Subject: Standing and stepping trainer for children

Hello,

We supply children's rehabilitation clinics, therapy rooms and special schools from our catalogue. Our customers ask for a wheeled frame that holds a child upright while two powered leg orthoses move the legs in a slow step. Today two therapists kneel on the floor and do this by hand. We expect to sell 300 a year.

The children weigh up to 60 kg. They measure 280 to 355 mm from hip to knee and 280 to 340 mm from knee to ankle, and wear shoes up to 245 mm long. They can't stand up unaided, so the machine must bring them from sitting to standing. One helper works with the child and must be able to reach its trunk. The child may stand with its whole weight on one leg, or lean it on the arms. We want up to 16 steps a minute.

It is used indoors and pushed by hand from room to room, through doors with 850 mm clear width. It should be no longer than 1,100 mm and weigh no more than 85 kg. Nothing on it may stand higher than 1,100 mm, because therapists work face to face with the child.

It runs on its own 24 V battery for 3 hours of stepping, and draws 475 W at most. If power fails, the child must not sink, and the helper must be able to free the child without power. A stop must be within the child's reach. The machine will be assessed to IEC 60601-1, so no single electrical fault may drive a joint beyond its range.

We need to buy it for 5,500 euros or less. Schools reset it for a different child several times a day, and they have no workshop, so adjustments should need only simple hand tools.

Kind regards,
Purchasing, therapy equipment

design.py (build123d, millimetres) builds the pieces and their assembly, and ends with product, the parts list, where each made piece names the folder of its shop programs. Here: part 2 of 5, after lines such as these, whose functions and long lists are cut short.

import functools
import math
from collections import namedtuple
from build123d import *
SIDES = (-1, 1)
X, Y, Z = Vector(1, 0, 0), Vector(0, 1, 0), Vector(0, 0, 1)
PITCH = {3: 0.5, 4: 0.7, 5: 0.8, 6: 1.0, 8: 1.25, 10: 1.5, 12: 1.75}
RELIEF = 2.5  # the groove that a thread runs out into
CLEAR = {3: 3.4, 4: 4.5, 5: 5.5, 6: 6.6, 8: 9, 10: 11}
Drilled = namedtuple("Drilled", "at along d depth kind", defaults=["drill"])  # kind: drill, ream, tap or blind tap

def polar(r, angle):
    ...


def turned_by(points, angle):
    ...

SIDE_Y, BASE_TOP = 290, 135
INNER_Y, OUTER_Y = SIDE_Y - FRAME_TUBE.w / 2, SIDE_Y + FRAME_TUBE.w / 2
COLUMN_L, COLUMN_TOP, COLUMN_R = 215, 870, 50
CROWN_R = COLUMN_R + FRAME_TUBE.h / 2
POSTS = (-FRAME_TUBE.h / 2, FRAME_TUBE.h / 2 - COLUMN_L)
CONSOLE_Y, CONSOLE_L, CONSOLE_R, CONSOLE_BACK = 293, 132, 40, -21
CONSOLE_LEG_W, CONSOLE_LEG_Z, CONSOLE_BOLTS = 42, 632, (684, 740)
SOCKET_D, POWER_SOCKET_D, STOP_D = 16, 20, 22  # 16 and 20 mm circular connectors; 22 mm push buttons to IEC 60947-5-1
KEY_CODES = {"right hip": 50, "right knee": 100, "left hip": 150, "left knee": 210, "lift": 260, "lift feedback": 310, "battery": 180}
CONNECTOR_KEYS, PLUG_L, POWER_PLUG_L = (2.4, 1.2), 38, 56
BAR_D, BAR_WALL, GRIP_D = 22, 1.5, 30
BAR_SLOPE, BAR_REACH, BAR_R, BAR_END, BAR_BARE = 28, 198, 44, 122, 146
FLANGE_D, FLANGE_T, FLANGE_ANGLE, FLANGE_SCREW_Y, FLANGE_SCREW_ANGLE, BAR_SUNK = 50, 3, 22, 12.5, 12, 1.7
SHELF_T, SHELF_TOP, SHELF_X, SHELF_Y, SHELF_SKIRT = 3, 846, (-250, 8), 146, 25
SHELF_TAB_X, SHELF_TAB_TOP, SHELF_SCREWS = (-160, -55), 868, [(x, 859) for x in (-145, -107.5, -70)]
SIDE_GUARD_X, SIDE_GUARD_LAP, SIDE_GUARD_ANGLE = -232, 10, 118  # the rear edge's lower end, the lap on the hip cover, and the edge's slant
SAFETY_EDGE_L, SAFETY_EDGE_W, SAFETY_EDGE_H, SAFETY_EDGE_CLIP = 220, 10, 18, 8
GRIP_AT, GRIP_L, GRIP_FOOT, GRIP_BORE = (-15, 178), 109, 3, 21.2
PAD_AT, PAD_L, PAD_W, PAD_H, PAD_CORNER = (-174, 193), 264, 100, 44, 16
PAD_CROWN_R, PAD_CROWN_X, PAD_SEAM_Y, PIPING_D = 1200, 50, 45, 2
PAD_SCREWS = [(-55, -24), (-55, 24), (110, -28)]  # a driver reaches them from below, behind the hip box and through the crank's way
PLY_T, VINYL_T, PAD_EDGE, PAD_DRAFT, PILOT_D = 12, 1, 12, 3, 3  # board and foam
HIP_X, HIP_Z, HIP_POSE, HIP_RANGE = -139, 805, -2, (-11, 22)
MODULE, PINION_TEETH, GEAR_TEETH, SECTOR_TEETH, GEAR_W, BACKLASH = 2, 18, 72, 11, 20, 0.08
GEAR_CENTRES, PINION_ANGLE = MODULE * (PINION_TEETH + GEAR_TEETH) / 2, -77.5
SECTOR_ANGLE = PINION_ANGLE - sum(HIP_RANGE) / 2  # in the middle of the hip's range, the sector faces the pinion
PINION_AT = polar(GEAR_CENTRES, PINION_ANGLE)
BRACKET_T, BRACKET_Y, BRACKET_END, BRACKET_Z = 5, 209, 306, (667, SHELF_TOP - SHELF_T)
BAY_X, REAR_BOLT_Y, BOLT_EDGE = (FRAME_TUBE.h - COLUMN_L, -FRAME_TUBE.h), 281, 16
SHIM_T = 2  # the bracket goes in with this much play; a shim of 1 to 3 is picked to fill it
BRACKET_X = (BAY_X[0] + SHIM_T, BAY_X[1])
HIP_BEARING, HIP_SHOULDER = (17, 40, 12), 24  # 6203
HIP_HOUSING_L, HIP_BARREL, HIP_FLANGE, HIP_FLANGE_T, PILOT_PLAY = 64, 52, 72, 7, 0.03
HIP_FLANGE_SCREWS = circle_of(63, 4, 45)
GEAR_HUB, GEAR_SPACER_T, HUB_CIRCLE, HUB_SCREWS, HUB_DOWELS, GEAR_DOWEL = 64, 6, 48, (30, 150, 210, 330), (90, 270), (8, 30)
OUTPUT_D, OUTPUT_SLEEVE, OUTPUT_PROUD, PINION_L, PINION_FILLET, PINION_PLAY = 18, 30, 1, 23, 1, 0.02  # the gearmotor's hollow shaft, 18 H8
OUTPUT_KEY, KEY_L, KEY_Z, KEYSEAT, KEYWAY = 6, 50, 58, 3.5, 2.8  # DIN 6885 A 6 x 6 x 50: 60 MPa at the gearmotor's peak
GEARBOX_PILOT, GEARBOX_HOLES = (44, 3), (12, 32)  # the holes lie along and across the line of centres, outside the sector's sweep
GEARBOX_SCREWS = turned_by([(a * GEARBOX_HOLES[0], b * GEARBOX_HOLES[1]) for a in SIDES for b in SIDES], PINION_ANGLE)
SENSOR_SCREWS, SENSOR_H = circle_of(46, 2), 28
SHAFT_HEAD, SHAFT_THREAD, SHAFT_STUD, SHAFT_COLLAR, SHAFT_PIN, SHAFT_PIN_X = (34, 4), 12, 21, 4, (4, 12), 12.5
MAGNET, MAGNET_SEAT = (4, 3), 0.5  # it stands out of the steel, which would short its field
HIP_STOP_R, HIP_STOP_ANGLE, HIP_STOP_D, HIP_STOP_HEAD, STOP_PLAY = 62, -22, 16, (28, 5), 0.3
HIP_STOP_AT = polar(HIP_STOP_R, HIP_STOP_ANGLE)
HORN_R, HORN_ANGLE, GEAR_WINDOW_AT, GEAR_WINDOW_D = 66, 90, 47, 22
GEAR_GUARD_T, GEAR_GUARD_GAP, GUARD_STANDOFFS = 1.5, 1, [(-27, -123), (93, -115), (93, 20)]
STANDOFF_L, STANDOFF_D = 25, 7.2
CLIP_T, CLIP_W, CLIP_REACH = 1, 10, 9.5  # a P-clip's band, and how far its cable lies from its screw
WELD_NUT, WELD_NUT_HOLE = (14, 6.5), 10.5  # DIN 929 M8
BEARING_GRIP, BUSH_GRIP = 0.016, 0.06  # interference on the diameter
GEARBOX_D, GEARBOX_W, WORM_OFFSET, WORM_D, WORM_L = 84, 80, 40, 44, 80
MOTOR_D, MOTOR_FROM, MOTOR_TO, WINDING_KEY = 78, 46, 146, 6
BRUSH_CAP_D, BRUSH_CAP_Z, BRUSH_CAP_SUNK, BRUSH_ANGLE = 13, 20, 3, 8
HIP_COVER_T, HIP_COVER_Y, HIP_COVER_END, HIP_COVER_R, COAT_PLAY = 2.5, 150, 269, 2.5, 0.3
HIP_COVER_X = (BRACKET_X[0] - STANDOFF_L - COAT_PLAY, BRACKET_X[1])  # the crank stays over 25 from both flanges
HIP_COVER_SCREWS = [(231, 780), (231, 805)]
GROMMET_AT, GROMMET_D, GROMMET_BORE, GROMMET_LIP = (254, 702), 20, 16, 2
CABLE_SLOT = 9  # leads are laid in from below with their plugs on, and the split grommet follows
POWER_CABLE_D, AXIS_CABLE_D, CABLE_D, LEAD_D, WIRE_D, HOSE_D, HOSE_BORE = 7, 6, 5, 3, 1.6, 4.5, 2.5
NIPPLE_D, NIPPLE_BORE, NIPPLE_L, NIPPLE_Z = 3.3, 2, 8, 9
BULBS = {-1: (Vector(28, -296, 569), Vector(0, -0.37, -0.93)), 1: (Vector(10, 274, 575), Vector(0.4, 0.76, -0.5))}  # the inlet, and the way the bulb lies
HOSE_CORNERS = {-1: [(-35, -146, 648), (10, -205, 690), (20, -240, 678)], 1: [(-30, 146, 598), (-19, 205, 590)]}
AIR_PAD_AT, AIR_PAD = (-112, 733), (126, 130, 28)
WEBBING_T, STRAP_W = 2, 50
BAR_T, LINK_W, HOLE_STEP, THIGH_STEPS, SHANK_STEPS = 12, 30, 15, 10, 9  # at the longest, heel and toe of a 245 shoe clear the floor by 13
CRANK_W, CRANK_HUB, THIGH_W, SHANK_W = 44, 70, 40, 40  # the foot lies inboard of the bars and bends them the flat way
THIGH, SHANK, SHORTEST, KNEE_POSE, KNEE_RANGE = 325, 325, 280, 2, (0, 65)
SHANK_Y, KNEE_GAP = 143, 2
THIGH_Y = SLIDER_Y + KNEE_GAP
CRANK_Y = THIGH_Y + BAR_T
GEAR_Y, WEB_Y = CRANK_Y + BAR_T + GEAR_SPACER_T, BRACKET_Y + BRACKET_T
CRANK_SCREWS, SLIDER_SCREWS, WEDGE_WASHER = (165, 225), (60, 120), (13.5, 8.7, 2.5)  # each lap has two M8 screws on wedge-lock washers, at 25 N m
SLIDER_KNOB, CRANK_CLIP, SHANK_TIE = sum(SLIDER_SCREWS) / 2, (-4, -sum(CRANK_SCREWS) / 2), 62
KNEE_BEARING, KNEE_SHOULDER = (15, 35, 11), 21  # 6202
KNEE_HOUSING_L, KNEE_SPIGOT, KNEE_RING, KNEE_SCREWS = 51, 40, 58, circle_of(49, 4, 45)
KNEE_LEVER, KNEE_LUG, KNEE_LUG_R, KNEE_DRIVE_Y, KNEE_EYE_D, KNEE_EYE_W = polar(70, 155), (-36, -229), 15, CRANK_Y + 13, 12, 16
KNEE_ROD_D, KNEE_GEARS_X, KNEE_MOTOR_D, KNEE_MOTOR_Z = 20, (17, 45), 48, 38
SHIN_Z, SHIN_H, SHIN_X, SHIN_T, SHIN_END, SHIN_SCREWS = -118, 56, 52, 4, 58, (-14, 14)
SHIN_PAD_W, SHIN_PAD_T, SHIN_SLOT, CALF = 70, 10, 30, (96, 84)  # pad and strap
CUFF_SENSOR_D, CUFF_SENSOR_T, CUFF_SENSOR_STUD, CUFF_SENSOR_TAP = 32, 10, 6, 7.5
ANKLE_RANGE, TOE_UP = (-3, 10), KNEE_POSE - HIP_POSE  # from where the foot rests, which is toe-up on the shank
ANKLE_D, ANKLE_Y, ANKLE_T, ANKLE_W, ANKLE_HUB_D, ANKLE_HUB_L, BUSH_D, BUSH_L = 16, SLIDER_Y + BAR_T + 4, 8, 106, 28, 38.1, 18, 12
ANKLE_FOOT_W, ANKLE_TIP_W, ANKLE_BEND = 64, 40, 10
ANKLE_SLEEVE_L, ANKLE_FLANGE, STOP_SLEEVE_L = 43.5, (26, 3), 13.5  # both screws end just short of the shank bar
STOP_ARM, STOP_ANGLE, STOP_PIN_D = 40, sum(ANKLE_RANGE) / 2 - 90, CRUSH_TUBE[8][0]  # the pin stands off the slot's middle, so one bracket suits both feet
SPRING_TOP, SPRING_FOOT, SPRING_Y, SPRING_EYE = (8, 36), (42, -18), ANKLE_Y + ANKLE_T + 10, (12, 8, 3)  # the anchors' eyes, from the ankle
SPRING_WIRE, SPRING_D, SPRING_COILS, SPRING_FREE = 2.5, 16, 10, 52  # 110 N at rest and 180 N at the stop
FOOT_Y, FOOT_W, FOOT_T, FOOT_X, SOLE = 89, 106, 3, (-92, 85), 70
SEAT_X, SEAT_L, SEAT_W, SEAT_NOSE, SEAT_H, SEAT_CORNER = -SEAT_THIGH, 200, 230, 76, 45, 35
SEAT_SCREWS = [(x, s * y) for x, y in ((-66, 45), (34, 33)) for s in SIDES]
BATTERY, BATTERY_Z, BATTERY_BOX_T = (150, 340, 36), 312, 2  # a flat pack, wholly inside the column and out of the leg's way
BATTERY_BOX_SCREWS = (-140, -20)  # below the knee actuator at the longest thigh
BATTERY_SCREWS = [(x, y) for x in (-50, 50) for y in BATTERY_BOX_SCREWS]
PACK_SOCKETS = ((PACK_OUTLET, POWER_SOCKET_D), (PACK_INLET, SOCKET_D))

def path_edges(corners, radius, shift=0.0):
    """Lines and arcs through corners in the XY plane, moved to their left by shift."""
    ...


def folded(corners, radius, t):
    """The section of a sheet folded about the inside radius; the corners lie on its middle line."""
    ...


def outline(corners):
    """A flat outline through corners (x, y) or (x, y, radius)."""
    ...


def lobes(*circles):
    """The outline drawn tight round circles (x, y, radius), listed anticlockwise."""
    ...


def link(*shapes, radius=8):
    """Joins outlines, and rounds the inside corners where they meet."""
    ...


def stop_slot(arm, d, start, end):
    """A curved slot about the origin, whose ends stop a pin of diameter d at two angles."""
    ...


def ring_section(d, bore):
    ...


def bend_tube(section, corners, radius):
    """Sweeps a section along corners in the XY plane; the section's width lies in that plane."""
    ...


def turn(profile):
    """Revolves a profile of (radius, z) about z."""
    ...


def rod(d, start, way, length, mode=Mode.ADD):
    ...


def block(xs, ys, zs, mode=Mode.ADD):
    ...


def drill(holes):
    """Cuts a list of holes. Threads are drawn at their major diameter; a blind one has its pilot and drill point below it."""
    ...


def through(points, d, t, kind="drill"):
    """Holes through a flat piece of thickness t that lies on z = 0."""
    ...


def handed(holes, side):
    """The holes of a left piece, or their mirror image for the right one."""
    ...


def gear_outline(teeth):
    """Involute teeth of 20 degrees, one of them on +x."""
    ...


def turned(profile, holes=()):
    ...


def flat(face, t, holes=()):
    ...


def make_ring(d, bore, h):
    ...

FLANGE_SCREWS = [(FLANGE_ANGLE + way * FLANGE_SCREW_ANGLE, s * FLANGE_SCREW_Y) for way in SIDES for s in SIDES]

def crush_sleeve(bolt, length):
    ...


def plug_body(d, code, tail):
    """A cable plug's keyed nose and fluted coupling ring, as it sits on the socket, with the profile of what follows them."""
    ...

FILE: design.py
def make_power_plug():
    """Bought: a long plastic plug that ends in a gland nut."""
    r = POWER_SOCKET_D / 2
    with BuildPart() as plug:
        plug_body(POWER_SOCKET_D, KEY_CODES["battery"], [(r - 0.5, 36), (r - 3, 39), (r - 3, 42), (r - 1.5, 42), (r - 1.5, POWER_PLUG_L, 3), (0, POWER_PLUG_L)])
    return plug.part


def make_panel_nut(d, across, h):
    with BuildPart() as nut:
        with BuildSketch():
            RegularPolygon(across / 2, 6, major_radius=False)
            Circle(d / 2, mode=Mode.SUBTRACT)
        extrude(amount=h)
    return nut.part


# ---------------------------------------------------------------- handlebars, shelves and pads
# The flange is built about the middle of the column's front corner; the handlebar from its root, in its own plane.
BAR_WAY = Vector(polar(1, BAR_SLOPE)[0], 0, polar(1, BAR_SLOPE)[1])
radial = lambda angle: Vector(polar(1, angle)[0], 0, polar(1, angle)[1])
FLANGE_MIDDLE = radial(FLANGE_ANGLE) * (CROWN_R + FLANGE_T)
FLANGE_HOLES = [Drilled(radial(a) * (CROWN_R + FLANGE_T) + Y * y, -radial(a), CLEAR[5], FLANGE_T) for a, y in FLANGE_SCREWS] + [
    Drilled(FLANGE_MIDDLE, -BAR_WAY, BAR_D + 0.2, FLANGE_T + 3)]
BAR_PATH = [(0, 0), (BAR_REACH, 0), (BAR_REACH, SIDE_Y - BAR_END)]


def make_bar_flange():
    with BuildPart() as blank:
        extrude(Plane.XZ * ring_section(2 * CROWN_R + 10, 2 * CROWN_R), FLANGE_D, both=True)
        rod(FLANGE_D, (0, 0, 0), radial(FLANGE_ANGLE), 2 * CROWN_R, Mode.INTERSECT)
    with BuildPart() as flange:
        thicken(blank.faces().sort_by_distance((0, 0, 0)).filter_by(lambda f: f.area > FLANGE_D ** 2 / 2)[0], -FLANGE_T)
        drill(FLANGE_HOLES)
    return flange.part


def make_handlebar():
    with BuildPart() as bar:
        bend_tube(ring_section(BAR_D, BAR_D - 2 * BAR_WALL), BAR_PATH, BAR_R)
    return bar.part


def make_bar_grip():
    """Bought: a foam sleeve, pushed round the handlebar's bend; its closed end is sunk within a rim."""
    with BuildPart() as grip:
        bend_tube(ring_section(GRIP_D, GRIP_BORE), [(BAR_BARE, 0), *BAR_PATH[1:]], BAR_R)
        rod(GRIP_D, (*BAR_PATH[2], 0), Y, 5)
        rod(BAR_D, Vector(BAR_PATH[2]) + Y * 3, Y, 2, Mode.SUBTRACT)
        fillet(grip.edges().group_by(Axis.Y)[-1], 1.5)
    return grip.part


def make_grip_post():
    return make_ring(BAR_D, BAR_D - 2 * BAR_WALL, GRIP_L)


def make_upright_grip():
    return turned([(GRIP_BORE / 2, GRIP_FOOT), (GRIP_D / 2, GRIP_FOOT), (GRIP_D / 2, GRIP_L + 3, 3), (0, GRIP_L + 3), (0, GRIP_L), (GRIP_BORE / 2, GRIP_L)])


def side_guard():
    """The shelf's inner skirt runs down to the hip cover's foot and back past the arm pad, so the rising seat has no overhang to push an arm under"""
    low, front, behind_pad, below_bend = BRACKET_Z[0] - SHELF_TOP, HIP_COVER_X[0] + SIDE_GUARD_LAP, PAD_AT[0] - PAD_L / 2, -2 * SHELF_T - 2
    back, rise = polar(SAFETY_EDGE_L, SIDE_GUARD_ANGLE)
    return outline([(SIDE_GUARD_X, low, 2), (front, low, 6), (front, below_bend), (behind_pad, below_bend, 4), (behind_pad, low + rise, 8), (SIDE_GUARD_X + back, low + rise, 2)])


def make_safety_edge():
    """Bought: a rubber switching edge whose steel-cored channel clips over the side guard's edge, on x = 0. It trips at 25 N and gives 10 more"""
    half = SAFETY_EDGE_W / 2
    with BuildPart() as edge:
        extrude(outline([(-SAFETY_EDGE_CLIP, -half, 2), (SAFETY_EDGE_H, -half, half - 0.5), (SAFETY_EDGE_H, half, half - 0.5), (-SAFETY_EDGE_CLIP, half, 2)]), SAFETY_EDGE_L)
        block((-SAFETY_EDGE_CLIP, 0), (-SHELF_T / 2, SHELF_T / 2), (0, SAFETY_EDGE_L), Mode.SUBTRACT)
    return edge.part


def arm_shelf(side):
    """Built with its top on z = 0 and the column's inner face on y = 0."""
    t, (rear, front), inner = SHELF_T, SHELF_X, SHELF_Y - INNER_Y
    bend = 2 * t
    with BuildPart() as shelf:
        section = folded([(inner + t / 2, -SHELF_SKIRT), (inner + t / 2, -t / 2), (-t / 2, -t / 2), (-t / 2, SHELF_TAB_TOP - SHELF_TOP)], t, t)
        extrude(Plane.YZ.offset(rear) * section, front - bend - rear, dir=X)
        for xs in ((rear, SHELF_TAB_X[0]), (SHELF_TAB_X[1], front)):
            block(xs, (-bend - 2, 1), (-t, 30), Mode.SUBTRACT)
        block((front - bend - 2, front), (inner, inner + bend + 2), (-SHELF_SKIRT, 0), Mode.SUBTRACT)
        skirt = folded([(front - bend - 5, -t / 2), (front - t / 2, -t / 2), (front - t / 2, -SHELF_SKIRT)], t, t)
        extrude(Plane.XZ.offset(bend + 2) * skirt, -inner - 2 * bend - 4, dir=-Y)
        extrude(Plane.XZ.offset(-inner) * side_guard(), t, dir=Y)
        drill([Drilled((x, -t, z - SHELF_TOP), Y, CLEAR[5], t) for x, z in SHELF_SCREWS])
        drill([Drilled((PAD_AT[0] + x, PAD_AT[1] + y - INNER_Y, 0), -Z, CLEAR[4], t) for x, y in PAD_SCREWS])
        if side < 0:
            mirror(about=Plane.XZ, mode=Mode.REPLACE)
    return shelf.part


def make_right_shelf():
    return arm_shelf(-1)


def make_left_shelf():
    return arm_shelf(1)


Cushion = namedtuple("Cushion", "rear front length corner height crown screws")
ARM_PAD = Cushion(PAD_W, PAD_W, PAD_L, PAD_CORNER, PAD_H, PAD_CROWN_X, tuple(PAD_SCREWS))
SEAT_PAD = Cushion(SEAT_W, SEAT_NOSE, SEAT_L, SEAT_CORNER, SEAT_H, 0, tuple(SEAT_SCREWS))


def cushion_plan(pad, inset):
    x, r = pad.length / 2 - pad.corner, pad.corner - inset
    rear, front = pad.rear / 2 - pad.corner, pad.front / 2 - pad.corner
    return lobes((x, -front, r), (x, front, r), (-x, rear, r), (-x, -rear, r))


@functools.cache
def cushion_body(pad, inset):
    """The upholstered shape, less inset all round and on top; the top falls away fore and aft of its crown."""
    high, lean = pad.height + 1, math.tan(math.radians(PAD_DRAFT))
    with BuildPart() as body:
        loft([cushion_plan(pad, inset), Pos(0, 0, high) * cushion_plan(pad, inset + high * lean)], ruled=True)
        rod(2 * (PAD_CROWN_R - inset), (pad.crown, -pad.rear, pad.height - PAD_CROWN_R), Y, 2 * pad.rear, Mode.INTERSECT)
        fillet(body.edges().filter_by(lambda e: e.bounding_box().min.Z > PLY_T), PAD_EDGE - inset)
    return body.part


def cushion_board(pad):
    return flat(cushion_plan(pad, VINYL_T + PLY_T * math.tan(math.radians(PAD_DRAFT))), PLY_T, through(pad.screws, PILOT_D, PLY_T))


def cushion_foam(pad):
    with BuildPart() as foam:
        add(cushion_body(pad, VINYL_T))
        split(bisect_by=Plane.XY.offset(PLY_T), keep=Keep.TOP)
    return foam.part


def cushion_cover(pad):
    with BuildPart() as cover:
        add(cushion_body(pad, 0))
        add(cushion_body(pad, VINYL_T), mode=Mode.SUBTRACT)
    return cover.part


def make_arm_board():
    return cushion_board(ARM_PAD)


def make_arm_foam():
    return cushion_foam(ARM_PAD)


def make_arm_cover():
    return cushion_cover(ARM_PAD)


def make_arm_piping():
    """Bought: the cord in the seam between an arm pad's top and its side panel, about that seam's plane."""
    with BuildPart(mode=Mode.PRIVATE) as panel:
        add(cushion_body(ARM_PAD, -0.4 * PIPING_D).moved(Pos(0, -PAD_SEAM_Y, 0)))
        split(bisect_by=Plane.XZ, keep=Keep.BOTTOM)
    seam = Wire(panel.faces().filter_by(Axis.Y)[0].edges().filter_by(lambda e: e.center().Z > VINYL_T))
    with BuildPart() as piping:
        with BuildSketch(Plane(origin=seam @ 0, x_dir=Y, z_dir=seam % 0)):
            Circle(PIPING_D / 2)
        sweep(path=seam)
    return piping.part


def make_seat_board():
    """Four holes clear the tips of the belt's screws."""
    with BuildPart() as board:
        add(cushion_board(SEAT_PAD))
        drill(through(BELT_ANCHORS, 10, PLY_T))
    return board.part


def make_seat_foam():
    return cushion_foam(SEAT_PAD)


def make_seat_cover():
    return cushion_cover(SEAT_PAD)


def make_battery_box():
    """Its wall lies on z = 0, on the two posts, and its floor reaches between them under the pack"""
    t, half, reach, floor = BATTERY_BOX_T, BATTERY[0] / 2, COLUMN_L / 2 - 2, -BATTERY[1] / 2 - BATTERY_BOX_T / 2
    low, high = BATTERY_BOX_SCREWS[0] - 20, BATTERY_BOX_SCREWS[1] + 20
    side = [(half, floor - t), (half, low, 3), (reach, low, 6), (reach, high, 6)]
    with BuildPart() as box:
        extrude(Plane.YZ * folded([(high, t / 2), (floor, t / 2), (floor, -BATTERY[2])], t, t), reach, both=True)
        extrude(outline(side + [(-p[0], *p[1:]) for p in reversed(side)]), BATTERY[2], both=True, mode=Mode.INTERSECT)
        with Locations(*BATTERY_SCREWS, *[(x + COLUMN_L / 2, y) for x in POSTS for y in BATTERY_BOX_SCREWS]):
            Hole(CLEAR[5] / 2)
    return box.part


def make_battery():
    """Bought: its back, with four M5 inserts, lies on z = 0"""
    with BuildPart() as pack:
        block((-BATTERY[0] / 2, BATTERY[0] / 2), (-BATTERY[1] / 2, BATTERY[1] / 2), (-BATTERY[2], 0))
        fillet(pack.edges(), 4)
        for x, y in BATTERY_SCREWS:
            rod(5, (x, y, 0), -Z, 10, Mode.SUBTRACT)
        for at, d in PACK_SOCKETS:
            rod(d, at, -Y, 10, Mode.SUBTRACT)
    return pack.part


# ---------------------------------------------------------------- hip drive
# The bracket is built about the hip's axis, with y = 0 on its inner face.
def hip_bracket_holes(side):
    rear, front = (x - HIP_X for x in BRACKET_X)
    web = lambda x, z, d, kind="drill": Drilled((x, 0, z), Y, d, BRACKET_T, kind)
    flange = lambda x, way, y, z, d, kind="drill": Drilled((x, y - BRACKET_Y, z - HIP_Z), way, d, BRACKET_T, kind)
    holes = [web(x, z, 5, "tap") for x, z in turned_by(HIP_FLANGE_SCREWS, PINION_ANGLE)]
    holes += [flange(x, way, y, z, WELD_NUT_HOLE) for x, way, y in ((front, -X, CONSOLE_Y), (rear, X, REAR_BOLT_Y)) for z in CONSOLE_BOLTS]
    holes += [flange(x, way, y, z, 5, "tap") for x, way in ((front, -X), (rear, X)) for y, z in HIP_COVER_SCREWS]
    return handed(holes, side)


BRACKET_BORES = [((0, 0), HIP_BARREL), (PINION_AT, GEARBOX_PILOT[0])]


def hip_bracket(side, stock=0):
    """Two bores, made in one set-up, take the pilots of housing and gearbox and so fix the gears' centres; stock is what the laser leaves in them."""
    t, end, (low, high) = BRACKET_T, BRACKET_END - BRACKET_Y, (z - HIP_Z for z in BRACKET_Z)
    rear, front = BRACKET_X[0] - HIP_X + t / 2, BRACKET_X[1] - HIP_X - t / 2
    ear, shoulder = HIP_COVER_SCREWS[0][0] + 10 - BRACKET_Y, CONSOLE_BOLTS[1] + BOLT_EDGE - HIP_Z
    cable_y, cable_z = GROMMET_AT[0] - BRACKET_Y, GROMMET_AT[1] - HIP_Z
    with BuildPart() as bracket:
        extrude(Plane.XY.offset(low) * folded([(rear, end), (rear, t / 2), (front, t / 2), (front, end)], 6, t), high - low, dir=Z)
        extrude(Plane.YZ * outline([(ear, high + 1), (ear, shoulder, 25), (end + 1, shoulder), (end + 1, high + 1)]), 200, both=True, mode=Mode.SUBTRACT)
        with BuildSketch(Plane.XZ):
            for at, d in BRACKET_BORES:
                with Locations(at):
                    Circle(d / 2 - stock)
            with Locations(HIP_STOP_AT):
                Circle(HIP_STOP_D / 2 + 0.1)
            with Locations(*GUARD_STANDOFFS):
                Circle(CLEAR[4] / 2)
            with Locations(PINION_AT), Locations(*GEARBOX_SCREWS):
                Circle(CLEAR[6] / 2)
        extrude(amount=-t, mode=Mode.SUBTRACT)
        rod(GROMMET_D, (front - t, cable_y, cable_z), X, 2 * t, Mode.SUBTRACT)
        block((front - t, front + t), (cable_y - CABLE_SLOT / 2, cable_y + CABLE_SLOT / 2), (low, cable_z), Mode.SUBTRACT)
        if side < 0:
            mirror(about=Plane.XZ, mode=Mode.REPLACE)
        drill(hip_bracket_holes(side))
    return bracket.part


def make_right_hip_bracket():
    return hip_bracket(-1)


def make_left_hip_bracket():
    return hip_bracket(1)


def make_bracket_shim():
    """Built about the rear bolts' middle; its slots let it slide in from the column's outer side."""
    half, end, back = (CONSOLE_BOLTS[1] - CONSOLE_BOLTS[0]) / 2, BRACKET_END - REAR_BOLT_Y, INNER_Y - REAR_BOLT_Y
    with BuildPart() as shim:
        extrude(outline([(x, s * (half + BOLT_EDGE), 3) for x, s in ((end, -1), (end, 1), (back, 1), (back, -1))]), SHIM_T)
        with BuildSketch():
            with Locations(*[(back, s * half) for s in SIDES]):
                SlotCenterToCenter(-2 * back, CLEAR[8])
        extrude(amount=SHIM_T, mode=Mode.SUBTRACT)
    return shim.part


HIP_STOP_L = WEB_Y - GEAR_Y
HIP_STOP = [(0, -HIP_STOP_HEAD[1]), (HIP_STOP_HEAD[0] / 2, -HIP_STOP_HEAD[1]), (HIP_STOP_HEAD[0] / 2, 0), (HIP_STOP_D / 2, 0),
            (HIP_STOP_D / 2, HIP_STOP_L - 1), (HIP_STOP_D / 2 - 1, HIP_STOP_L), (0, HIP_STOP_L)]


def make_hip_stop():
    """Goes through the bracket from outside into the sector's notch. A 4 mm fillet all round its head holds it, clear of gearbox and housing; the gears' side has no weld."""
    return turned(HIP_STOP)


def gear_guard(side):
    """A wall between crank and gears, with a floor under the gears. Built about the hip's axis, with y = 0 on the face toward the crank; it slides in from below."""
    t, gap, (low, high) = GEAR_GUARD_T, GEAR_GUARD_GAP, (z - HIP_Z for z in BRACKET_Z)
    rear, front = HIP_COVER_X[0] + gap - HIP_X, HIP_COVER_X[1] - gap - HIP_X
    end, beside_bracket = HIP_COVER_END - BRACKET_Y + STANDOFF_L, BRACKET_X[0] - gap - HIP_X
    with BuildPart() as guard:
        extrude(Plane.YZ.offset(rear) * folded([(t / 2, high - gap), (t / 2, low + t / 2), (end, low + t / 2)], t, t), front - rear, dir=X)
        extrude(outline([(beside_bracket, STANDOFF_L - gap, 12), (front, STANDOFF_L - gap), (front, end), (beside_bracket, end)]), low, mode=Mode.SUBTRACT)
        with BuildSketch(Plane.XZ):
            with Locations((0, high)):
                SlotCenterToCenter(2 * high, GEAR_HUB + 4 * gap, rotation=90)
            with Locations(*GUARD_STANDOFFS):
                Circle(STANDOFF_D / 2)
        extrude(amount=-t, mode=Mode.SUBTRACT)
        if side < 0:
            mirror(about=Plane.XZ, mode=Mode.REPLACE)
    return guard.part


def make_right_gear_guard():
    return gear_guard(-1)


def make_left_gear_guard():
    return gear_guard(1)


def make_guard_standoff():
    """Bought: a blind self-clinching standoff; its head lies flush in the sheet, on z = 0."""
    return turned([(0, 0), (STANDOFF_D / 2, 0), (STANDOFF_D / 2, STANDOFF_L), (2, STANDOFF_L), (2, STANDOFF_L - 10), (0, STANDOFF_L - 10)])


def make_cover_standoff():
    """Bought: a hexagon standoff, with its M5 stud below z = 0."""
    with BuildPart() as standoff:
        with BuildSketch():
            RegularPolygon(4, 6, major_radius=False)
        extrude(amount=STANDOFF_L)
        rod(5, (0, 0, 0), -Z, 7)
        rod(5, (0, 0, STANDOFF_L), -Z, 10, Mode.SUBTRACT)
    return standoff.part


def make_weld_nut():
    with BuildPart() as nut:
        add(make_panel_nut(8, *WELD_NUT))
        extrude(ring_section(WELD_NUT_HOLE - 0.1, 8), -0.9)
    return nut.part


def hip_cover(side):
    """Built about its middle. The front flange is notched for the grommet, so it comes off with the cables in place; the rear one shuts the way to the gears."""
    t, (low, high) = HIP_COVER_T, BRACKET_Z
    half, wall = (HIP_COVER_X[1] - HIP_COVER_X[0] + t) / 2, HIP_COVER_Y + t / 2
    with BuildPart() as cover:
        section = folded([(-half, HIP_COVER_END), (-half, wall), (half, wall), (half, HIP_COVER_END)], HIP_COVER_R, t)
        extrude(Plane.XY.offset(low) * section, high - 1 - low, dir=Z)
        with BuildSketch(Plane.YZ):
            with Locations(*HIP_COVER_SCREWS):
                Circle(CLEAR[5] / 2)
        extrude(amount=half + t, both=True, mode=Mode.SUBTRACT)
        with BuildSketch(Plane.YZ):
            with Locations((HIP_COVER_END, GROMMET_AT[1])):
                SlotCenterToCenter(2 * (HIP_COVER_END - GROMMET_AT[0]), GROMMET_D + 2 * GROMMET_LIP + 1)
        extrude(amount=half + t, mode=Mode.SUBTRACT)
        if side < 0:
            mirror(about=Plane.XZ, mode=Mode.REPLACE)
    return cover.part


def make_right_hip_cover():
    return hip_cover(-1)


def make_left_hip_cover():
    return hip_cover(1)


def gearbox(side):
    """Bought: the worm box, about its output."""
    middle = GEARBOX_W / 2
    with BuildPart() as case:
        rod(GEARBOX_D, (0, 0, 0), Y, GEARBOX_W)
        fillet(case.faces().sort_by(Axis.Y)[-1].edges(), 8)
        rod(GEARBOX_PILOT[0] - PILOT_PLAY, (0, 0, 0), -Y, GEARBOX_PILOT[1])
        chamfer(case.faces().sort_by(Axis.Y)[0].edges(), 0.5)
        rod(WORM_D, (WORM_OFFSET, middle, -WORM_L / 2), Z, WORM_L)
        rod(MOTOR_D, (WORM_OFFSET, middle, -MOTOR_FROM), Z, MOTOR_FROM - WORM_L / 2)
        block((0, WORM_OFFSET), (middle - 18, middle + 18), (-WORM_L / 2, 28))
        rod(OUTPUT_SLEEVE + 0.1, (0, GEARBOX_W, 0), -Y, GEARBOX_W + GEARBOX_PILOT[1], Mode.SUBTRACT)
        for x, z in GEARBOX_SCREWS:
            rod(6, (x, 0, z), Y, 12, Mode.SUBTRACT)
        if side < 0:
            mirror(about=Plane.XZ, mode=Mode.REPLACE)
    return case.part


def make_hip_motor():
    """Bought: the gearmotor's can and end cap, hanging from z = 0, with two brush holders. A hexagon key in the shaft's lower end winds the hip by hand."""
    r, l = MOTOR_D / 2, MOTOR_TO - MOTOR_FROM
    with BuildPart() as motor:
        turn([(0, 0), (r, 0), (r, 31 - l), (r - 0.8, 30.5 - l), (r, 30 - l), (r, -l, 4), (7, -l), (7, 2 - l), (0, 2 - l)])
        rod(BRUSH_CAP_D + 4, (-r - 1, 0, BRUSH_CAP_Z - l), X, MOTOR_D + 2)
        for k in SIDES:
            rod(BRUSH_CAP_D, (k * (r - BRUSH_CAP_SUNK), 0, BRUSH_CAP_Z - l), X * k, BRUSH_CAP_SUNK + 1, Mode.SUBTRACT)
        hexagon_socket(WINDING_KEY, 10 - l, 10)
    return motor.part


def make_brush_cap():
    """Bought: the slotted cap of a brush holder."""
    top = 2 * BRUSH_CAP_SUNK
    with BuildPart() as cap:
        turn([(0, 0), (BRUSH_CAP_D / 2, 0), (BRUSH_CAP_D / 2, top, 1), (0, top)])
        block((-0.8, 0.8), (-BRUSH_CAP_D, BRUSH_CAP_D), (top - 1.5, top), Mode.SUBTRACT)
    return cap.part


OUTPUT_END = WEB_Y + GEARBOX_W + OUTPUT_PROUD - GEAR_Y


def make_output_shaft():
    """Bought: the gearmotor's hollow shaft with its keyway on +x, built as it sits on the pinion."""
    r = OUTPUT_D / 2
    with BuildPart() as shaft:
        turn([(r + PINION_FILLET, PINION_L), (OUTPUT_SLEEVE / 2, PINION_L), (OUTPUT_SLEEVE / 2, OUTPUT_END), (r, OUTPUT_END), (r, PINION_L + PINION_FILLET)])
        block((0, r + KEYWAY), (-OUTPUT_KEY / 2, OUTPUT_KEY / 2), (PINION_L, OUTPUT_END), Mode.SUBTRACT)
    return shaft.part


PINION_TIP, GEAR_TIP = (MODULE * (teeth + 2) / 2 for teeth in (PINION_TEETH, GEAR_TEETH))
PINION_SHAFT_R, PINION_END = (OUTPUT_D - PINION_PLAY) / 2, OUTPUT_END - 1
PINION_BLANK = [(0, 0), (PINION_TIP, 0), (PINION_TIP, PINION_L), (PINION_SHAFT_R, PINION_L, PINION_FILLET),
                (PINION_SHAFT_R, PINION_END - 1), (PINION_SHAFT_R - 1, PINION_END), (0, PINION_END)]
PINION_HOLES = [Drilled((0, 0, PINION_END), -Z, 8, 17, "blind tap")]
KEY_PLANE = Plane(origin=(OUTPUT_D / 2 - KEYSEAT, 0, KEY_Z), x_dir=Z, z_dir=X)
on_hub = lambda angles, sector=0: [polar(HUB_CIRCLE / 2, sector + angle) for angle in angles]
GEAR_HOLES = through([(0, 0)], HIP_BEARING[0], GEAR_W, "ream") + through(on_hub(HUB_SCREWS), 6, GEAR_W, "tap") + through(on_hub(HUB_DOWELS), GEAR_DOWEL[0], GEAR_W, "ream")


def cut_teeth(teeth, tip, width):
    extrude(Face(Wire.make_circle(tip + 1), [gear_outline(teeth).outer_wire()]), width, dir=Z, mode=Mode.SUBTRACT)


def make_pinion_key():
    """Bought: a parallel key with round ends."""
    with BuildPart() as key:
        with BuildSketch():
            SlotOverall(KEY_L, OUTPUT_KEY)
        extrude(amount=OUTPUT_KEY)
    return key.part


def make_hip_pinion():
    """Cut on a shaft of its own, which a screw and washer draw into the hollow shaft up to the teeth. It passes the bracket's bore together with the gearmotor."""
    with BuildPart() as pinion:
        turn(PINION_BLANK)
        cut_teeth(PINION_TEETH, PINION_TIP, PINION_L)
        with BuildSketch(KEY_PLANE):
            SlotOverall(KEY_L, OUTPUT_KEY)
        extrude(amount=OUTPUT_KEY, mode=Mode.SUBTRACT)
        drill(PINION_HOLES)
    return pinion.part


def sector_blank():
    """The gear before its teeth and holes; the sector's middle lies on +x. Beside the teeth is a horn, whose notch stops on the pin at both ends of the hip's range."""
    half, root, hub = 180 * SECTOR_TEETH / GEAR_TEETH, GEAR_TIP - 3 * MODULE, GEAR_HUB / 2
    first, last = HORN_ANGLE + math.degrees(math.acos(hub / HORN_R)), 360 - half - math.degrees(math.acos(hub / root))
    middle, swing = HIP_STOP_ANGLE - PINION_ANGLE, (HIP_RANGE[1] - HIP_RANGE[0]) / 2 - math.degrees(STOP_PLAY / HIP_STOP_R)
    notch = lobes(*[(*polar(HIP_STOP_R, middle + k * swing), HIP_STOP_D / 2 + STOP_PLAY) for k in SIDES], (*polar(GEAR_WINDOW_AT, middle), GEAR_WINDOW_D / 2))
    with BuildPart() as blank:
        with BuildSketch():
            with BuildLine():
                CenterArc((0, 0), GEAR_TIP, -half, 2 * half)
                Line(polar(GEAR_TIP, half), polar(HORN_R, half))
                CenterArc((0, 0), HORN_R, half, HORN_ANGLE - half)
                Line(polar(HORN_R, HORN_ANGLE), polar(hub, first))
                CenterArc((0, 0), hub, first, last - first)
                Polyline(polar(hub, last), polar(root, -half), polar(GEAR_TIP, -half))
            make_face()
            add(notch, mode=Mode.SUBTRACT)
            with Locations((GEAR_WINDOW_AT, 0)):
                Circle(GEAR_WINDOW_D / 2, mode=Mode.SUBTRACT)
        extrude(amount=GEAR_W)
    return blank.part


def make_hip_gear():
    with BuildPart() as gear:
        add(sector_blank())
        cut_teeth(GEAR_TEETH, GEAR_TIP, GEAR_W)
        drill(GEAR_HOLES)
    return gear.part


def make_gear_spacer():
    """Lies between crank and gear, in the guard's notch."""
    holes = through(on_hub(HUB_SCREWS), CLEAR[6], GEAR_SPACER_T) + through(on_hub(HUB_DOWELS), GEAR_DOWEL[0] + 0.5, GEAR_SPACER_T)
    return flat(ring_section(GEAR_HUB, HIP_BEARING[0] + 0.5), GEAR_SPACER_T, holes)


def seats(bearing, length):
    """The bore of a housing for two bearings, from its outer end back to z = 0; a rib between them locates the outer rings."""
    r, w = (bearing[1] - BEARING_GRIP) / 2, bearing[2]
    return [(r + 0.5, length), (r, length - 0.5), (r, length - w), (r - 1.5, length - w), (r - 1.5, w), (r, w), (r, 0.5), (r + 0.5, 0)]


def joint_shaft(d, length):
    """A shaft whose head bears on z = 0 and is pinned to the link; a nut on its stud clamps the inner rings, and the stud's end holds the sensor's magnet."""
    (head, high), m, end, seat = SHAFT_HEAD, SHAFT_THREAD / 2, length + SHAFT_STUD, MAGNET[0] / 2 + 0.05
    return [(0, -high), (head / 2 - 1, -high), (head / 2, 1 - high), (head / 2, 0), (d / 2, 0), (d / 2, length - 1), (d / 2 - 0.5, length - 0.5), (m, length - 0.5),
            (m, end - 1), (m - 1, end), (seat, end), (seat, end - MAGNET_SEAT), (0, end - MAGNET_SEAT)]


def spacer(bore, d, length):
    return [(bore / 2 + 0.05, 0), (d / 2, 0), (d / 2, length), (bore / 2 + 0.05, length)]


HIP_PILOT, HIP_FLANGE_TOP = (HIP_BARREL - PILOT_PLAY) / 2, BRACKET_T + HIP_FLANGE_T
HIP_HOUSING = [(HIP_PILOT - 0.5, 0), (HIP_PILOT, 0.5), (HIP_PILOT, BRACKET_T), (HIP_FLANGE / 2, BRACKET_T), (HIP_FLANGE / 2, HIP_FLANGE_TOP), (HIP_BARREL / 2, HIP_FLANGE_TOP),
               (HIP_BARREL / 2, HIP_HOUSING_L - 0.5), (HIP_BARREL / 2 - 0.5, HIP_HOUSING_L), *seats(HIP_BEARING, HIP_HOUSING_L)]
HIP_HOUSING_HOLES = [Drilled((x, y, BRACKET_T), Z, CLEAR[5], HIP_FLANGE_T) for x, y in HIP_FLANGE_SCREWS] + [
    Drilled((x, y, HIP_HOUSING_L), -Z, 3, 7, "blind tap") for x, y in SENSOR_SCREWS]
SHAFT_HOLES = [Drilled((SHAFT_PIN_X, 0, -SHAFT_HEAD[1]), Z, SHAFT_PIN[0], SHAFT_HEAD[1], "ream")]
HIP_SHAFT = joint_shaft(HIP_BEARING[0], BRACKET_Y + HIP_HOUSING_L - CRANK_Y)
HIP_SPACER = spacer(HIP_BEARING[0], HIP_SHOULDER, HIP_HOUSING_L - 2 * HIP_BEARING[2])
HIP_COLLAR = spacer(SHAFT_THREAD + 0.1, HIP_SHOULDER, SHAFT_COLLAR)
HIP_SHIM = (HIP_SHOULDER, HIP_BEARING[0] + 0.1, BRACKET_Y - GEAR_Y - GEAR_W)


def make_hip_housing():
    return turned(HIP_HOUSING, HIP_HOUSING_HOLES)


def make_hip_shaft():
    return turned(HIP_SHAFT, SHAFT_HOLES)


def make_hip_spacer():
    return turned(HIP_SPACER)


def make_hip_collar():
    return turned(HIP_COLLAR)


def make_angle_sensor():
    """Bought: a magnetic angle sensor with two channels of opposite slope, in a cup with two ears, which covers the shaft's nut."""
    with BuildPart() as sensor:
        with BuildSketch():
            SlotCenterToCenter(2 * SENSOR_SCREWS[0][0], 7)
        extrude(amount=2)
        turn([(0, 0), (15, 0), (15, SENSOR_H + 3, 2), (0, SENSOR_H + 3)])
        rod(25, (0, 0, 0), Z, SENSOR_H - 3, Mode.SUBTRACT)
        drill(through(SENSOR_SCREWS, 3.2, 2))
    return sensor.part


def make_grommet():
    r, grip = GROMMET_D / 2, BRACKET_T
    return turned([(GROMMET_BORE / 2, 3), (r + GROMMET_LIP, 3, 1), (r + GROMMET_LIP, 0), (r, 0), (r, -grip), (r + 0.6, -grip), (r - 0.4, -grip - 2), (GROMMET_BORE / 2, -grip - 2)])


def make_cable_clip():
    """Bought: a P-clip, closed on its cable; its screw stands on z."""
    r = AXIS_CABLE_D / 2 + CLIP_T
    with BuildPart() as clip:
        with BuildSketch(Plane.XZ):
            with Locations((CLIP_REACH, 0)):
                Rectangle(CLIP_REACH + CLIP_W / 2, 2 * CLIP_T, align=(Align.MAX, Align.MIN))
            with Locations((CLIP_REACH, r)):
                Circle(r)
                Circle(AXIS_CABLE_D / 2, mode=Mode.SUBTRACT)
        extrude(amount=CLIP_W / 2, both=True)
        Hole(CLEAR[4] / 2)
    return clip.part

def make_air_pad():
    """Bought: an air cushion in a black cloth cover, inflated, with a neck that its hose is bonded into; its back lies on z = 0."""
    with BuildPart() as pad:
        with BuildSketch():
            RectangleRounded(*AIR_PAD[:2], 18)
        extrude(amount=AIR_PAD[2])
        fillet(pad.faces().sort_by(Axis.Z)[-1].edges(), 15)
        fillet(pad.faces().sort_by(Axis.Z)[0].edges(), 4)
        neck = (0, -AIR_PAD[1] / 2, NIPPLE_Z)
        rod(HOSE_D + 3, neck, -Y, 2 * NIPPLE_L)
        rod(HOSE_D + 0.06, neck, -Y, 2 * NIPPLE_L, Mode.SUBTRACT)
        rod(HOSE_BORE, neck, Y, 2 * NIPPLE_L, Mode.SUBTRACT)
    return pad.part


def make_bulb():
    """Bought: an inflation bulb with its release valve; the hose comes in at z = 0."""
    with BuildPart() as bulb:
        with BuildSketch(Plane.XZ):
            with BuildLine():
                Polyline((0, -84), (0, 0), (3.5, 0), (3.5, -6), (5.5, -6), (5.5, -18), (7, -19))
                Spline((7, -19), (13, -29), (21, -55), (15, -77), (0, -84), tangents=((0.3, -1), (-1, 0)))
            make_face()
        revolve(axis=Axis.Z)
        rod(5, (0, 0, -11), X, 10)
        rod(11, (9, 0, -11), X, 5)
        rod(NIPPLE_D, (0, 0, 0), Z, NIPPLE_L)
        rod(NIPPLE_BORE, (0, 0, NIPPLE_L), -Z, 50, Mode.SUBTRACT)
        with Locations((0, 0, -55)):
            Sphere(17, mode=Mode.SUBTRACT)
    return bulb.part


def air_hose(side):
    top, (inlet, way) = Vector(AIR_PAD_AT[0], side * (HIP_COVER_Y - NIPPLE_Z), AIR_PAD_AT[1] - AIR_PAD[1] / 2), BULBS[side]
    corners = [top, top - Z * 44, *map(Vector, HOSE_CORNERS[side]), inlet - way * 30, inlet]
    legs = [b - a for a, b in zip(corners, corners[1:])]
    radii = [0.45 * min(a.length, b.length) / math.tan(math.radians(a.get_angle(b)) / 2) for a, b in zip(legs, legs[1:])]
    with BuildPart() as hose:
        sweep(Plane(origin=top, z_dir=-Z) * ring_section(HOSE_D, HOSE_BORE), Wire(path_edges(corners, radii)))
    return hose.part


# ---------------------------------------------------------------- legs
# The bars are built lying down, about their joint: x forward, y up the leg.
steps = lambda first, count: [first + k * HOLE_STEP for k in range(count)]
shaft_seat = lambda bearing: through([(0, 0)], bearing[0], BAR_T, "ream") + through([(SHAFT_PIN_X, 0)], SHAFT_PIN[0], BAR_T, "ream")
CRANK_HOLES = (shaft_seat(HIP_BEARING) + through(on_hub(HUB_SCREWS, SECTOR_ANGLE), CLEAR[6], BAR_T) + through(on_hub(HUB_DOWELS, SECTOR_ANGLE), GEAR_DOWEL[0], BAR_T, "ream")
               + through([(0, -v) for v in CRANK_SCREWS], 8.4, BAR_T) + through([CRANK_CLIP], 4, BAR_T, "tap"))
THIGH_ROW, SHANK_ROW = steps(SHORTEST - CRANK_SCREWS[1], THIGH_STEPS), steps(SHORTEST - SLIDER_SCREWS[1], SHANK_STEPS)
THIGH_HOLES = through([(0, v) for v in THIGH_ROW], 8, BAR_T, "tap") + through(KNEE_SCREWS, 4, BAR_T, "tap") + through([KNEE_LEVER], KNEE_EYE_D, BAR_T, "tap")
SHANK_HOLES = (shaft_seat(KNEE_BEARING) + through([(0, -v) for v in SHANK_ROW], 8, BAR_T, "tap")
               + through([(0, SHIN_Z + v) for v in SHIN_SCREWS], 6, BAR_T, "tap") + through([KNEE_LUG], KNEE_EYE_D, BAR_T, "tap"))
STOP_PIN_AT, SLIDER_ANCHORS = polar(STOP_ARM, TOE_UP + STOP_ANGLE), turned_by([(k * SPRING_TOP[0], SPRING_TOP[1]) for k in SIDES], TOE_UP)
SLIDER_HOLES = (through([(0, 0)], 10, BAR_T, "tap") + through([STOP_PIN_AT], 8, BAR_T, "tap") + through([(0, v) for v in (*SLIDER_SCREWS, SLIDER_KNOB)], 8.4, BAR_T)
                + through(SLIDER_ANCHORS, 6, BAR_T, "tap"))


def straight(y0, y1, wide=LINK_W):
    return lobes((0, y0, wide / 2), (0, y1, wide / 2))


def make_hip_crank():
    return flat(link(Face(Wire.make_circle(CRANK_HUB / 2)), lobes((0, 0, CRANK_W / 2), (0, -CRANK_SCREWS[1], THIGH_W / 2)), radius=30), BAR_T, CRANK_HOLES)


def make_thigh_bar():
    """The row of holes sets the thigh from 280 to 355; the lever at the back takes the knee actuator."""
    with BuildPart() as thigh:
        extrude(link(lobes((0, 0, KNEE_RING / 2 + 2), (*KNEE_LEVER, KNEE_LUG_R)), straight(0, THIGH_ROW[-1], THIGH_W)), BAR_T, dir=Z)
        Hole(KNEE_SPIGOT / 2 + 0.1)
        drill(THIGH_HOLES)
    return thigh.part


def make_shank_bar():
    """The row of holes sets the shank from 280 to 340; the bar is narrower where the slider always doubles it."""
    lug = lobes((*KNEE_LUG, KNEE_LUG_R), (0, KNEE_LUG[1], KNEE_LUG_R))
    return flat(link(straight(0, -SHANK_ROW[-1]), lug, straight(0, KNEE_LUG[1], SHANK_W)), BAR_T, SHANK_HOLES)


def make_shank_slider():
    """Two screws clamp it to the shank bar and carry the user; the knob between them only holds the foot at its length while they are put in."""
    anchors = (*polar(SPRING_TOP[1], TOE_UP + 90), SHANK_W / 2)
    return flat(lobes((0, SLIDER_SCREWS[1], LINK_W / 2), anchors, (*STOP_PIN_AT, 12), anchors), BAR_T, SLIDER_HOLES)


# Knee
KNEE_HOUSING = [(KNEE_SPIGOT / 2 - 0.5, 0), (KNEE_SPIGOT / 2, 0.5), (KNEE_SPIGOT / 2, BAR_T), (KNEE_RING / 2, BAR_T), (KNEE_RING / 2, KNEE_HOUSING_L - 0.5),
                (KNEE_RING / 2 - 0.5, KNEE_HOUSING_L), *seats(KNEE_BEARING, KNEE_HOUSING_L)]
KNEE_HOUSING_HOLES = [Drilled((x, y, KNEE_HOUSING_L), -Z, CLEAR[4], KNEE_HOUSING_L - BAR_T) for x, y in KNEE_SCREWS] + [
    Drilled((x, y, KNEE_HOUSING_L), -Z, 3, 7, "blind tap") for x, y in SENSOR_SCREWS]
KNEE_SHAFT = joint_shaft(KNEE_BEARING[0], THIGH_Y + KNEE_HOUSING_L - SHANK_Y)
KNEE_SPACER = spacer(KNEE_BEARING[0], KNEE_SHOULDER, KNEE_HOUSING_L - 2 * KNEE_BEARING[2])
KNEE_COLLAR = spacer(SHAFT_THREAD + 0.1, KNEE_SHOULDER, SHAFT_COLLAR)
KNEE_SHIM = (KNEE_SHOULDER, KNEE_BEARING[0] + 0.1, KNEE_GAP)
Stud = namedtuple("Stud", "thread across collar d length groove clip")
STUD_THREAD, STUD_FILLET = 10, 1
THIGH_STUD = Stud(KNEE_EYE_D, 24, KNEE_DRIVE_Y - KNEE_EYE_W / 2 - 0.2 - THIGH_Y - BAR_T, KNEE_EYE_D, KNEE_EYE_W + 0.4, 9, 1.1)
SHANK_STUD = THIGH_STUD._replace(collar=THIGH_STUD.collar + THIGH_Y - SHANK_Y)


def stud_profile(stud):
    """Screwed in up to its hexagon, which lies on z = 0; an E-clip in the groove keeps what turns on it."""
    m, corner, r, at = stud.thread / 2, stud.across / math.sqrt(3), stud.d / 2 - 0.02, stud.collar + stud.length
    after, neck = at + stud.clip + 0.05, m - 0.7 * PITCH[stud.thread]
    return [(0, -STUD_THREAD), (m - 1, -STUD_THREAD), (m, 1 - STUD_THREAD), (m, -RELIEF), (neck, -RELIEF), (neck, 0), (corner, 0), (corner, stud.collar),
            (r, stud.collar, STUD_FILLET), (r, at), (stud.groove / 2, at), (stud.groove / 2, after), (r, after), (r, after + 1.5), (r - 0.5, after + 2), (0, after + 2)]


def hexagon_stud(stud):
    with BuildPart() as part:
        turn(stud_profile(stud))
        with BuildSketch():
            RegularPolygon(stud.across / 2, 6, major_radius=False)
        extrude(amount=60, both=True, mode=Mode.INTERSECT)
    return part.part


def make_knee_housing():
    return turned(KNEE_HOUSING, KNEE_HOUSING_HOLES)


def make_knee_shaft():
    return turned(KNEE_SHAFT, SHAFT_HOLES)


def make_knee_spacer():
    return turned(KNEE_SPACER)


def make_knee_collar():
    return turned(KNEE_COLLAR)


def make_thigh_stud():
    return hexagon_stud(THIGH_STUD)


def make_shank_stud():
    return hexagon_stud(SHANK_STUD)


def knee_eye(way):
    """An actuator's eye on the origin, with its neck along way; the bore's chamfers clear the stud's fillet."""
    r, half = KNEE_EYE_D / 2 + 0.025, KNEE_EYE_W / 2
    extrude(lobes((0, 0, 11), (way * KNEE_GEARS_X[0], 0, 5.5)), half, both=True)
    bore = [(0, half), (r + STUD_FILLET, half), (r, half - STUD_FILLET)]
    revolve(Plane.XZ * outline(bore + [(x, -z) for x, z in reversed(bore)]), Axis.Z, mode=Mode.SUBTRACT)


def make_knee_actuator():
    """Bought: the case, from its rear eye along x. The motor lies beside the tube, toward +z, and ends in the brake, which a lever lifts by hand."""
    rear, front = KNEE_GEARS_X
    with BuildPart() as case:
        knee_eye(1)
        extrude(Plane.YZ.offset(rear) * lobes((0, 8, 20), (0, KNEE_MOTOR_Z, KNEE_MOTOR_D / 2 + 1)), front - rear, dir=X)
        extrude(Plane.YZ.offset(front) * outline([(-15, -12, 8), (15, -12, 8), (15, 13, 4), (-15, 13, 4)]), 115, dir=X)
        rod(KNEE_MOTOR_D, (front, 0, KNEE_MOTOR_Z), X, 92)
        rod(KNEE_MOTOR_D - 8, (front + 92, 0, KNEE_MOTOR_Z), X, 20)
        block((front + 112, front + 116), (-5, 5), (KNEE_MOTOR_Z - 8, KNEE_MOTOR_Z + 23))
        rod(KNEE_ROD_D + 0.2, (front + 1, 0, 0), X, 125, Mode.SUBTRACT)
    return case.part


def make_knee_rod():
    """Bought: the push tube, from its eye back along -x."""
    with BuildPart() as tube:
        knee_eye(-1)
        rod(KNEE_ROD_D, (-16, 0, 0), -X, 120)
    return tube.part


SHIN_MIDDLE = SHANK_Y - FOOT_Y


def make_shin_plate():
    """Its side lies on the shank bar at y = 0, and its front reaches inward along -y; the pad slides in the slot."""
    t, end = SHIN_T, SHIN_END - SHANK_Y
    with BuildPart() as plate:
        extrude(folded([(-14, -t / 2), (SHIN_X + t / 2, -t / 2), (SHIN_X + t / 2, end)], t, t), SHIN_H / 2, both=True)
        extrude(Plane.YZ * outline([(1, -SHIN_H / 2), (1, SHIN_H / 2), (end, SHIN_H / 2, 12), (end, -SHIN_H / 2, 12)]), 70, both=True, mode=Mode.INTERSECT)
        with BuildSketch(Plane.YZ.offset(SHIN_X)):
            with Locations((-SHIN_MIDDLE - 5, 0)):
                SlotCenterToCenter(SHIN_SLOT, CLEAR[6])
        extrude(amount=t, mode=Mode.SUBTRACT)
        drill([Drilled((0, -t, v), Y, CLEAR[6], t) for v in SHIN_SCREWS])
    return plate.part


PAD_PLATE_T = 4
PAD_PLATE_HOLES = through([(0, 0)], 5, PAD_PLATE_T, "tap")
SHIN_PAD_PLAN = [(sx * SHIN_PAD_W / 2, sy * STRAP_W / 2, 8) for sx, sy in ((1, 1), (-1, 1), (-1, -1), (1, -1))]


def make_cuff_sensor():
    """Bought: a pancake force sensor, which alone joins pad and strap to the shin plate. The knob screws into its face on z = 0, and its stud into the pad plate"""
    r, t, tip = CUFF_SENSOR_D / 2, CUFF_SENSOR_T, CUFF_SENSOR_T + CUFF_SENSOR_STUD
    return turned([(3, 0), (r, 0), (r, t - 1), (r - 5, t - 1), (r - 5, t), (2.5, t), (2.5, tip), (0, tip), (0, CUFF_SENSOR_TAP), (3, CUFF_SENSOR_TAP)])


def make_pad_plate():
    return flat(outline(SHIN_PAD_PLAN), PAD_PLATE_T, PAD_PLATE_HOLES)


def make_shin_pad():
    with BuildPart() as pad:
        extrude(outline(SHIN_PAD_PLAN), SHIN_PAD_T)
        Hole(6)
    return pad.part


def make_calf_strap():
    """Clamped between force sensor and pad; its ends close over each other behind the calf by hook and loop"""
    t, (deep, wide) = WEBBING_T, CALF
    y, front = wide / 2 + t / 2, -t / 2
    with BuildPart() as strap:
        corners = [(-deep, -25), (-deep, y), (front, y), (front, -y), (-deep - t - 1, -y), (-deep - t - 1, 25)]
        extrude(folded(corners, [16, 5, 5, 16], t), STRAP_W / 2, both=True)
        drill([Drilled((0, 0, 0), -X, CLEAR[6], t)])
    return strap.part


def make_knob(d, length):
    """Bought: a star knob, four times as wide as its stud; it bears on z = 0."""
    with BuildPart() as knob:
        with BuildSketch(Plane.XY.offset(7)):
            Circle(2 * d)
            with PolarLocations(2 * d + 2, 5):
                Circle(0.75 * d, mode=Mode.SUBTRACT)
        extrude(amount=8)
        rod(d + 7, (0, 0, 0), Z, 8)
        rod(d, (0, 0, 0), -Z, length)
    return knob.part


# Ankle
ANKLE_HUB = [(ANKLE_HUB_D / 2 - 0.5, 0), (ANKLE_HUB_D / 2, 0.5), (ANKLE_HUB_D / 2, ANKLE_HUB_L - 0.5), (ANKLE_HUB_D / 2 - 0.5, ANKLE_HUB_L),
             (BUSH_D / 2 + 0.4, ANKLE_HUB_L), (BUSH_D / 2, ANKLE_HUB_L - 0.4), (BUSH_D / 2, 0.4), (BUSH_D / 2 + 0.4, 0)]
ANKLE_HUB_HOLES = through([(0, 0)], BUSH_D, ANKLE_HUB_L, "ream")
ANKLE_SLEEVE = [(5.1, 0), (ANKLE_FLANGE[0] / 2, 0), (ANKLE_FLANGE[0] / 2, ANKLE_FLANGE[1]), (ANKLE_D / 2 - 0.02, ANKLE_FLANGE[1]),
                (ANKLE_D / 2 - 0.02, ANKLE_SLEEVE_L - 0.3), (ANKLE_D / 2 - 0.3, ANKLE_SLEEVE_L), (5.1, ANKLE_SLEEVE_L)]
ANKLE_HOLES = [Drilled((s * SPRING_FOOT[0], ANKLE_T, SPRING_FOOT[1]), -Y, 6, ANKLE_T, "tap") for s in SIDES]


def make_ankle_bracket():
    """Built about the ankle, with its inner face on y = 0; its foot runs under the footplate."""
    t, under, reach = ANKLE_T, -SOLE - FOOT_T - ANKLE_T, FOOT_Y - ANKLE_Y - 25
    half, foot, ear = ANKLE_W / 2, ANKLE_FOOT_W / 2, SPRING_FOOT[1]
    side = [(foot, under - 1), (foot, under + t + ANKLE_BEND + 5, 10), (half, ear - 12, 10), (half, ear + 5, 10), (16, 22, 16)]
    plan = [(ANKLE_TIP_W / 2, reach, 10), (foot, -2 * ANKLE_BEND), (half, -2 * ANKLE_BEND), (half, t + 1)]
    whole = lambda points: outline(points + [(-p[0], *p[1:]) for p in reversed(points)])
    with BuildPart() as bracket:
        extrude(Plane.YZ * folded([(t / 2, 30), (t / 2, under + t / 2), (reach, under + t / 2)], ANKLE_BEND, t), half, both=True)
        extrude(Plane.XZ * whole(side), 120, both=True, mode=Mode.INTERSECT)
        extrude(whole(plan), 100, both=True, mode=Mode.INTERSECT)
        with BuildSketch(Plane.XZ):
            Circle(ANKLE_HUB_D / 2 + 0.1)
            add(stop_slot(STOP_ARM, STOP_PIN_D, STOP_ANGLE - ANKLE_RANGE[1], STOP_ANGLE - ANKLE_RANGE[0]))
        extrude(amount=-t, mode=Mode.SUBTRACT)
        drill(ANKLE_HOLES)
    return bracket.part


def make_ankle_hub():
    return turned(ANKLE_HUB)


def make_ankle_sleeve():
    """An M10 screw draws its flange against the slider, and the foot turns on it."""
    return turned(ANKLE_SLEEVE)


def make_stop_sleeve():
    """Screwed to the slider, it runs in the bracket's slot."""
    return crush_sleeve(8, STOP_SLEEVE_L)


def make_ankle_bush():
    """Bought: a flanged steel bush with a PTFE lining; its flange bears on z = 0."""
    r = (BUSH_D + BUSH_GRIP) / 2
    return turned([(ANKLE_D / 2 + 0.02, 1), (12, 1), (12, 0), (r, 0), (r, 1 - BUSH_L), (ANKLE_D / 2 + 0.02, 1 - BUSH_L)])


def make_spring_post(high, thread):
    """Bought: an M6 anchor for a tension spring, which pulls on its eye along x."""
    d, bore, t = SPRING_EYE
    with BuildPart() as post:
        with BuildSketch():
            RegularPolygon(5, 6, major_radius=False)
        extrude(amount=high - SPRING_D / 2 - 0.5)
        rod(6, (0, 0, 0), -Z, thread)
        rod(4.5, (0, 0, 0), Z, high - bore / 2 - 0.5)
        extrude(Plane.XZ * Pos(0, high) * ring_section(d, bore), t / 2, both=True)
    return post.part
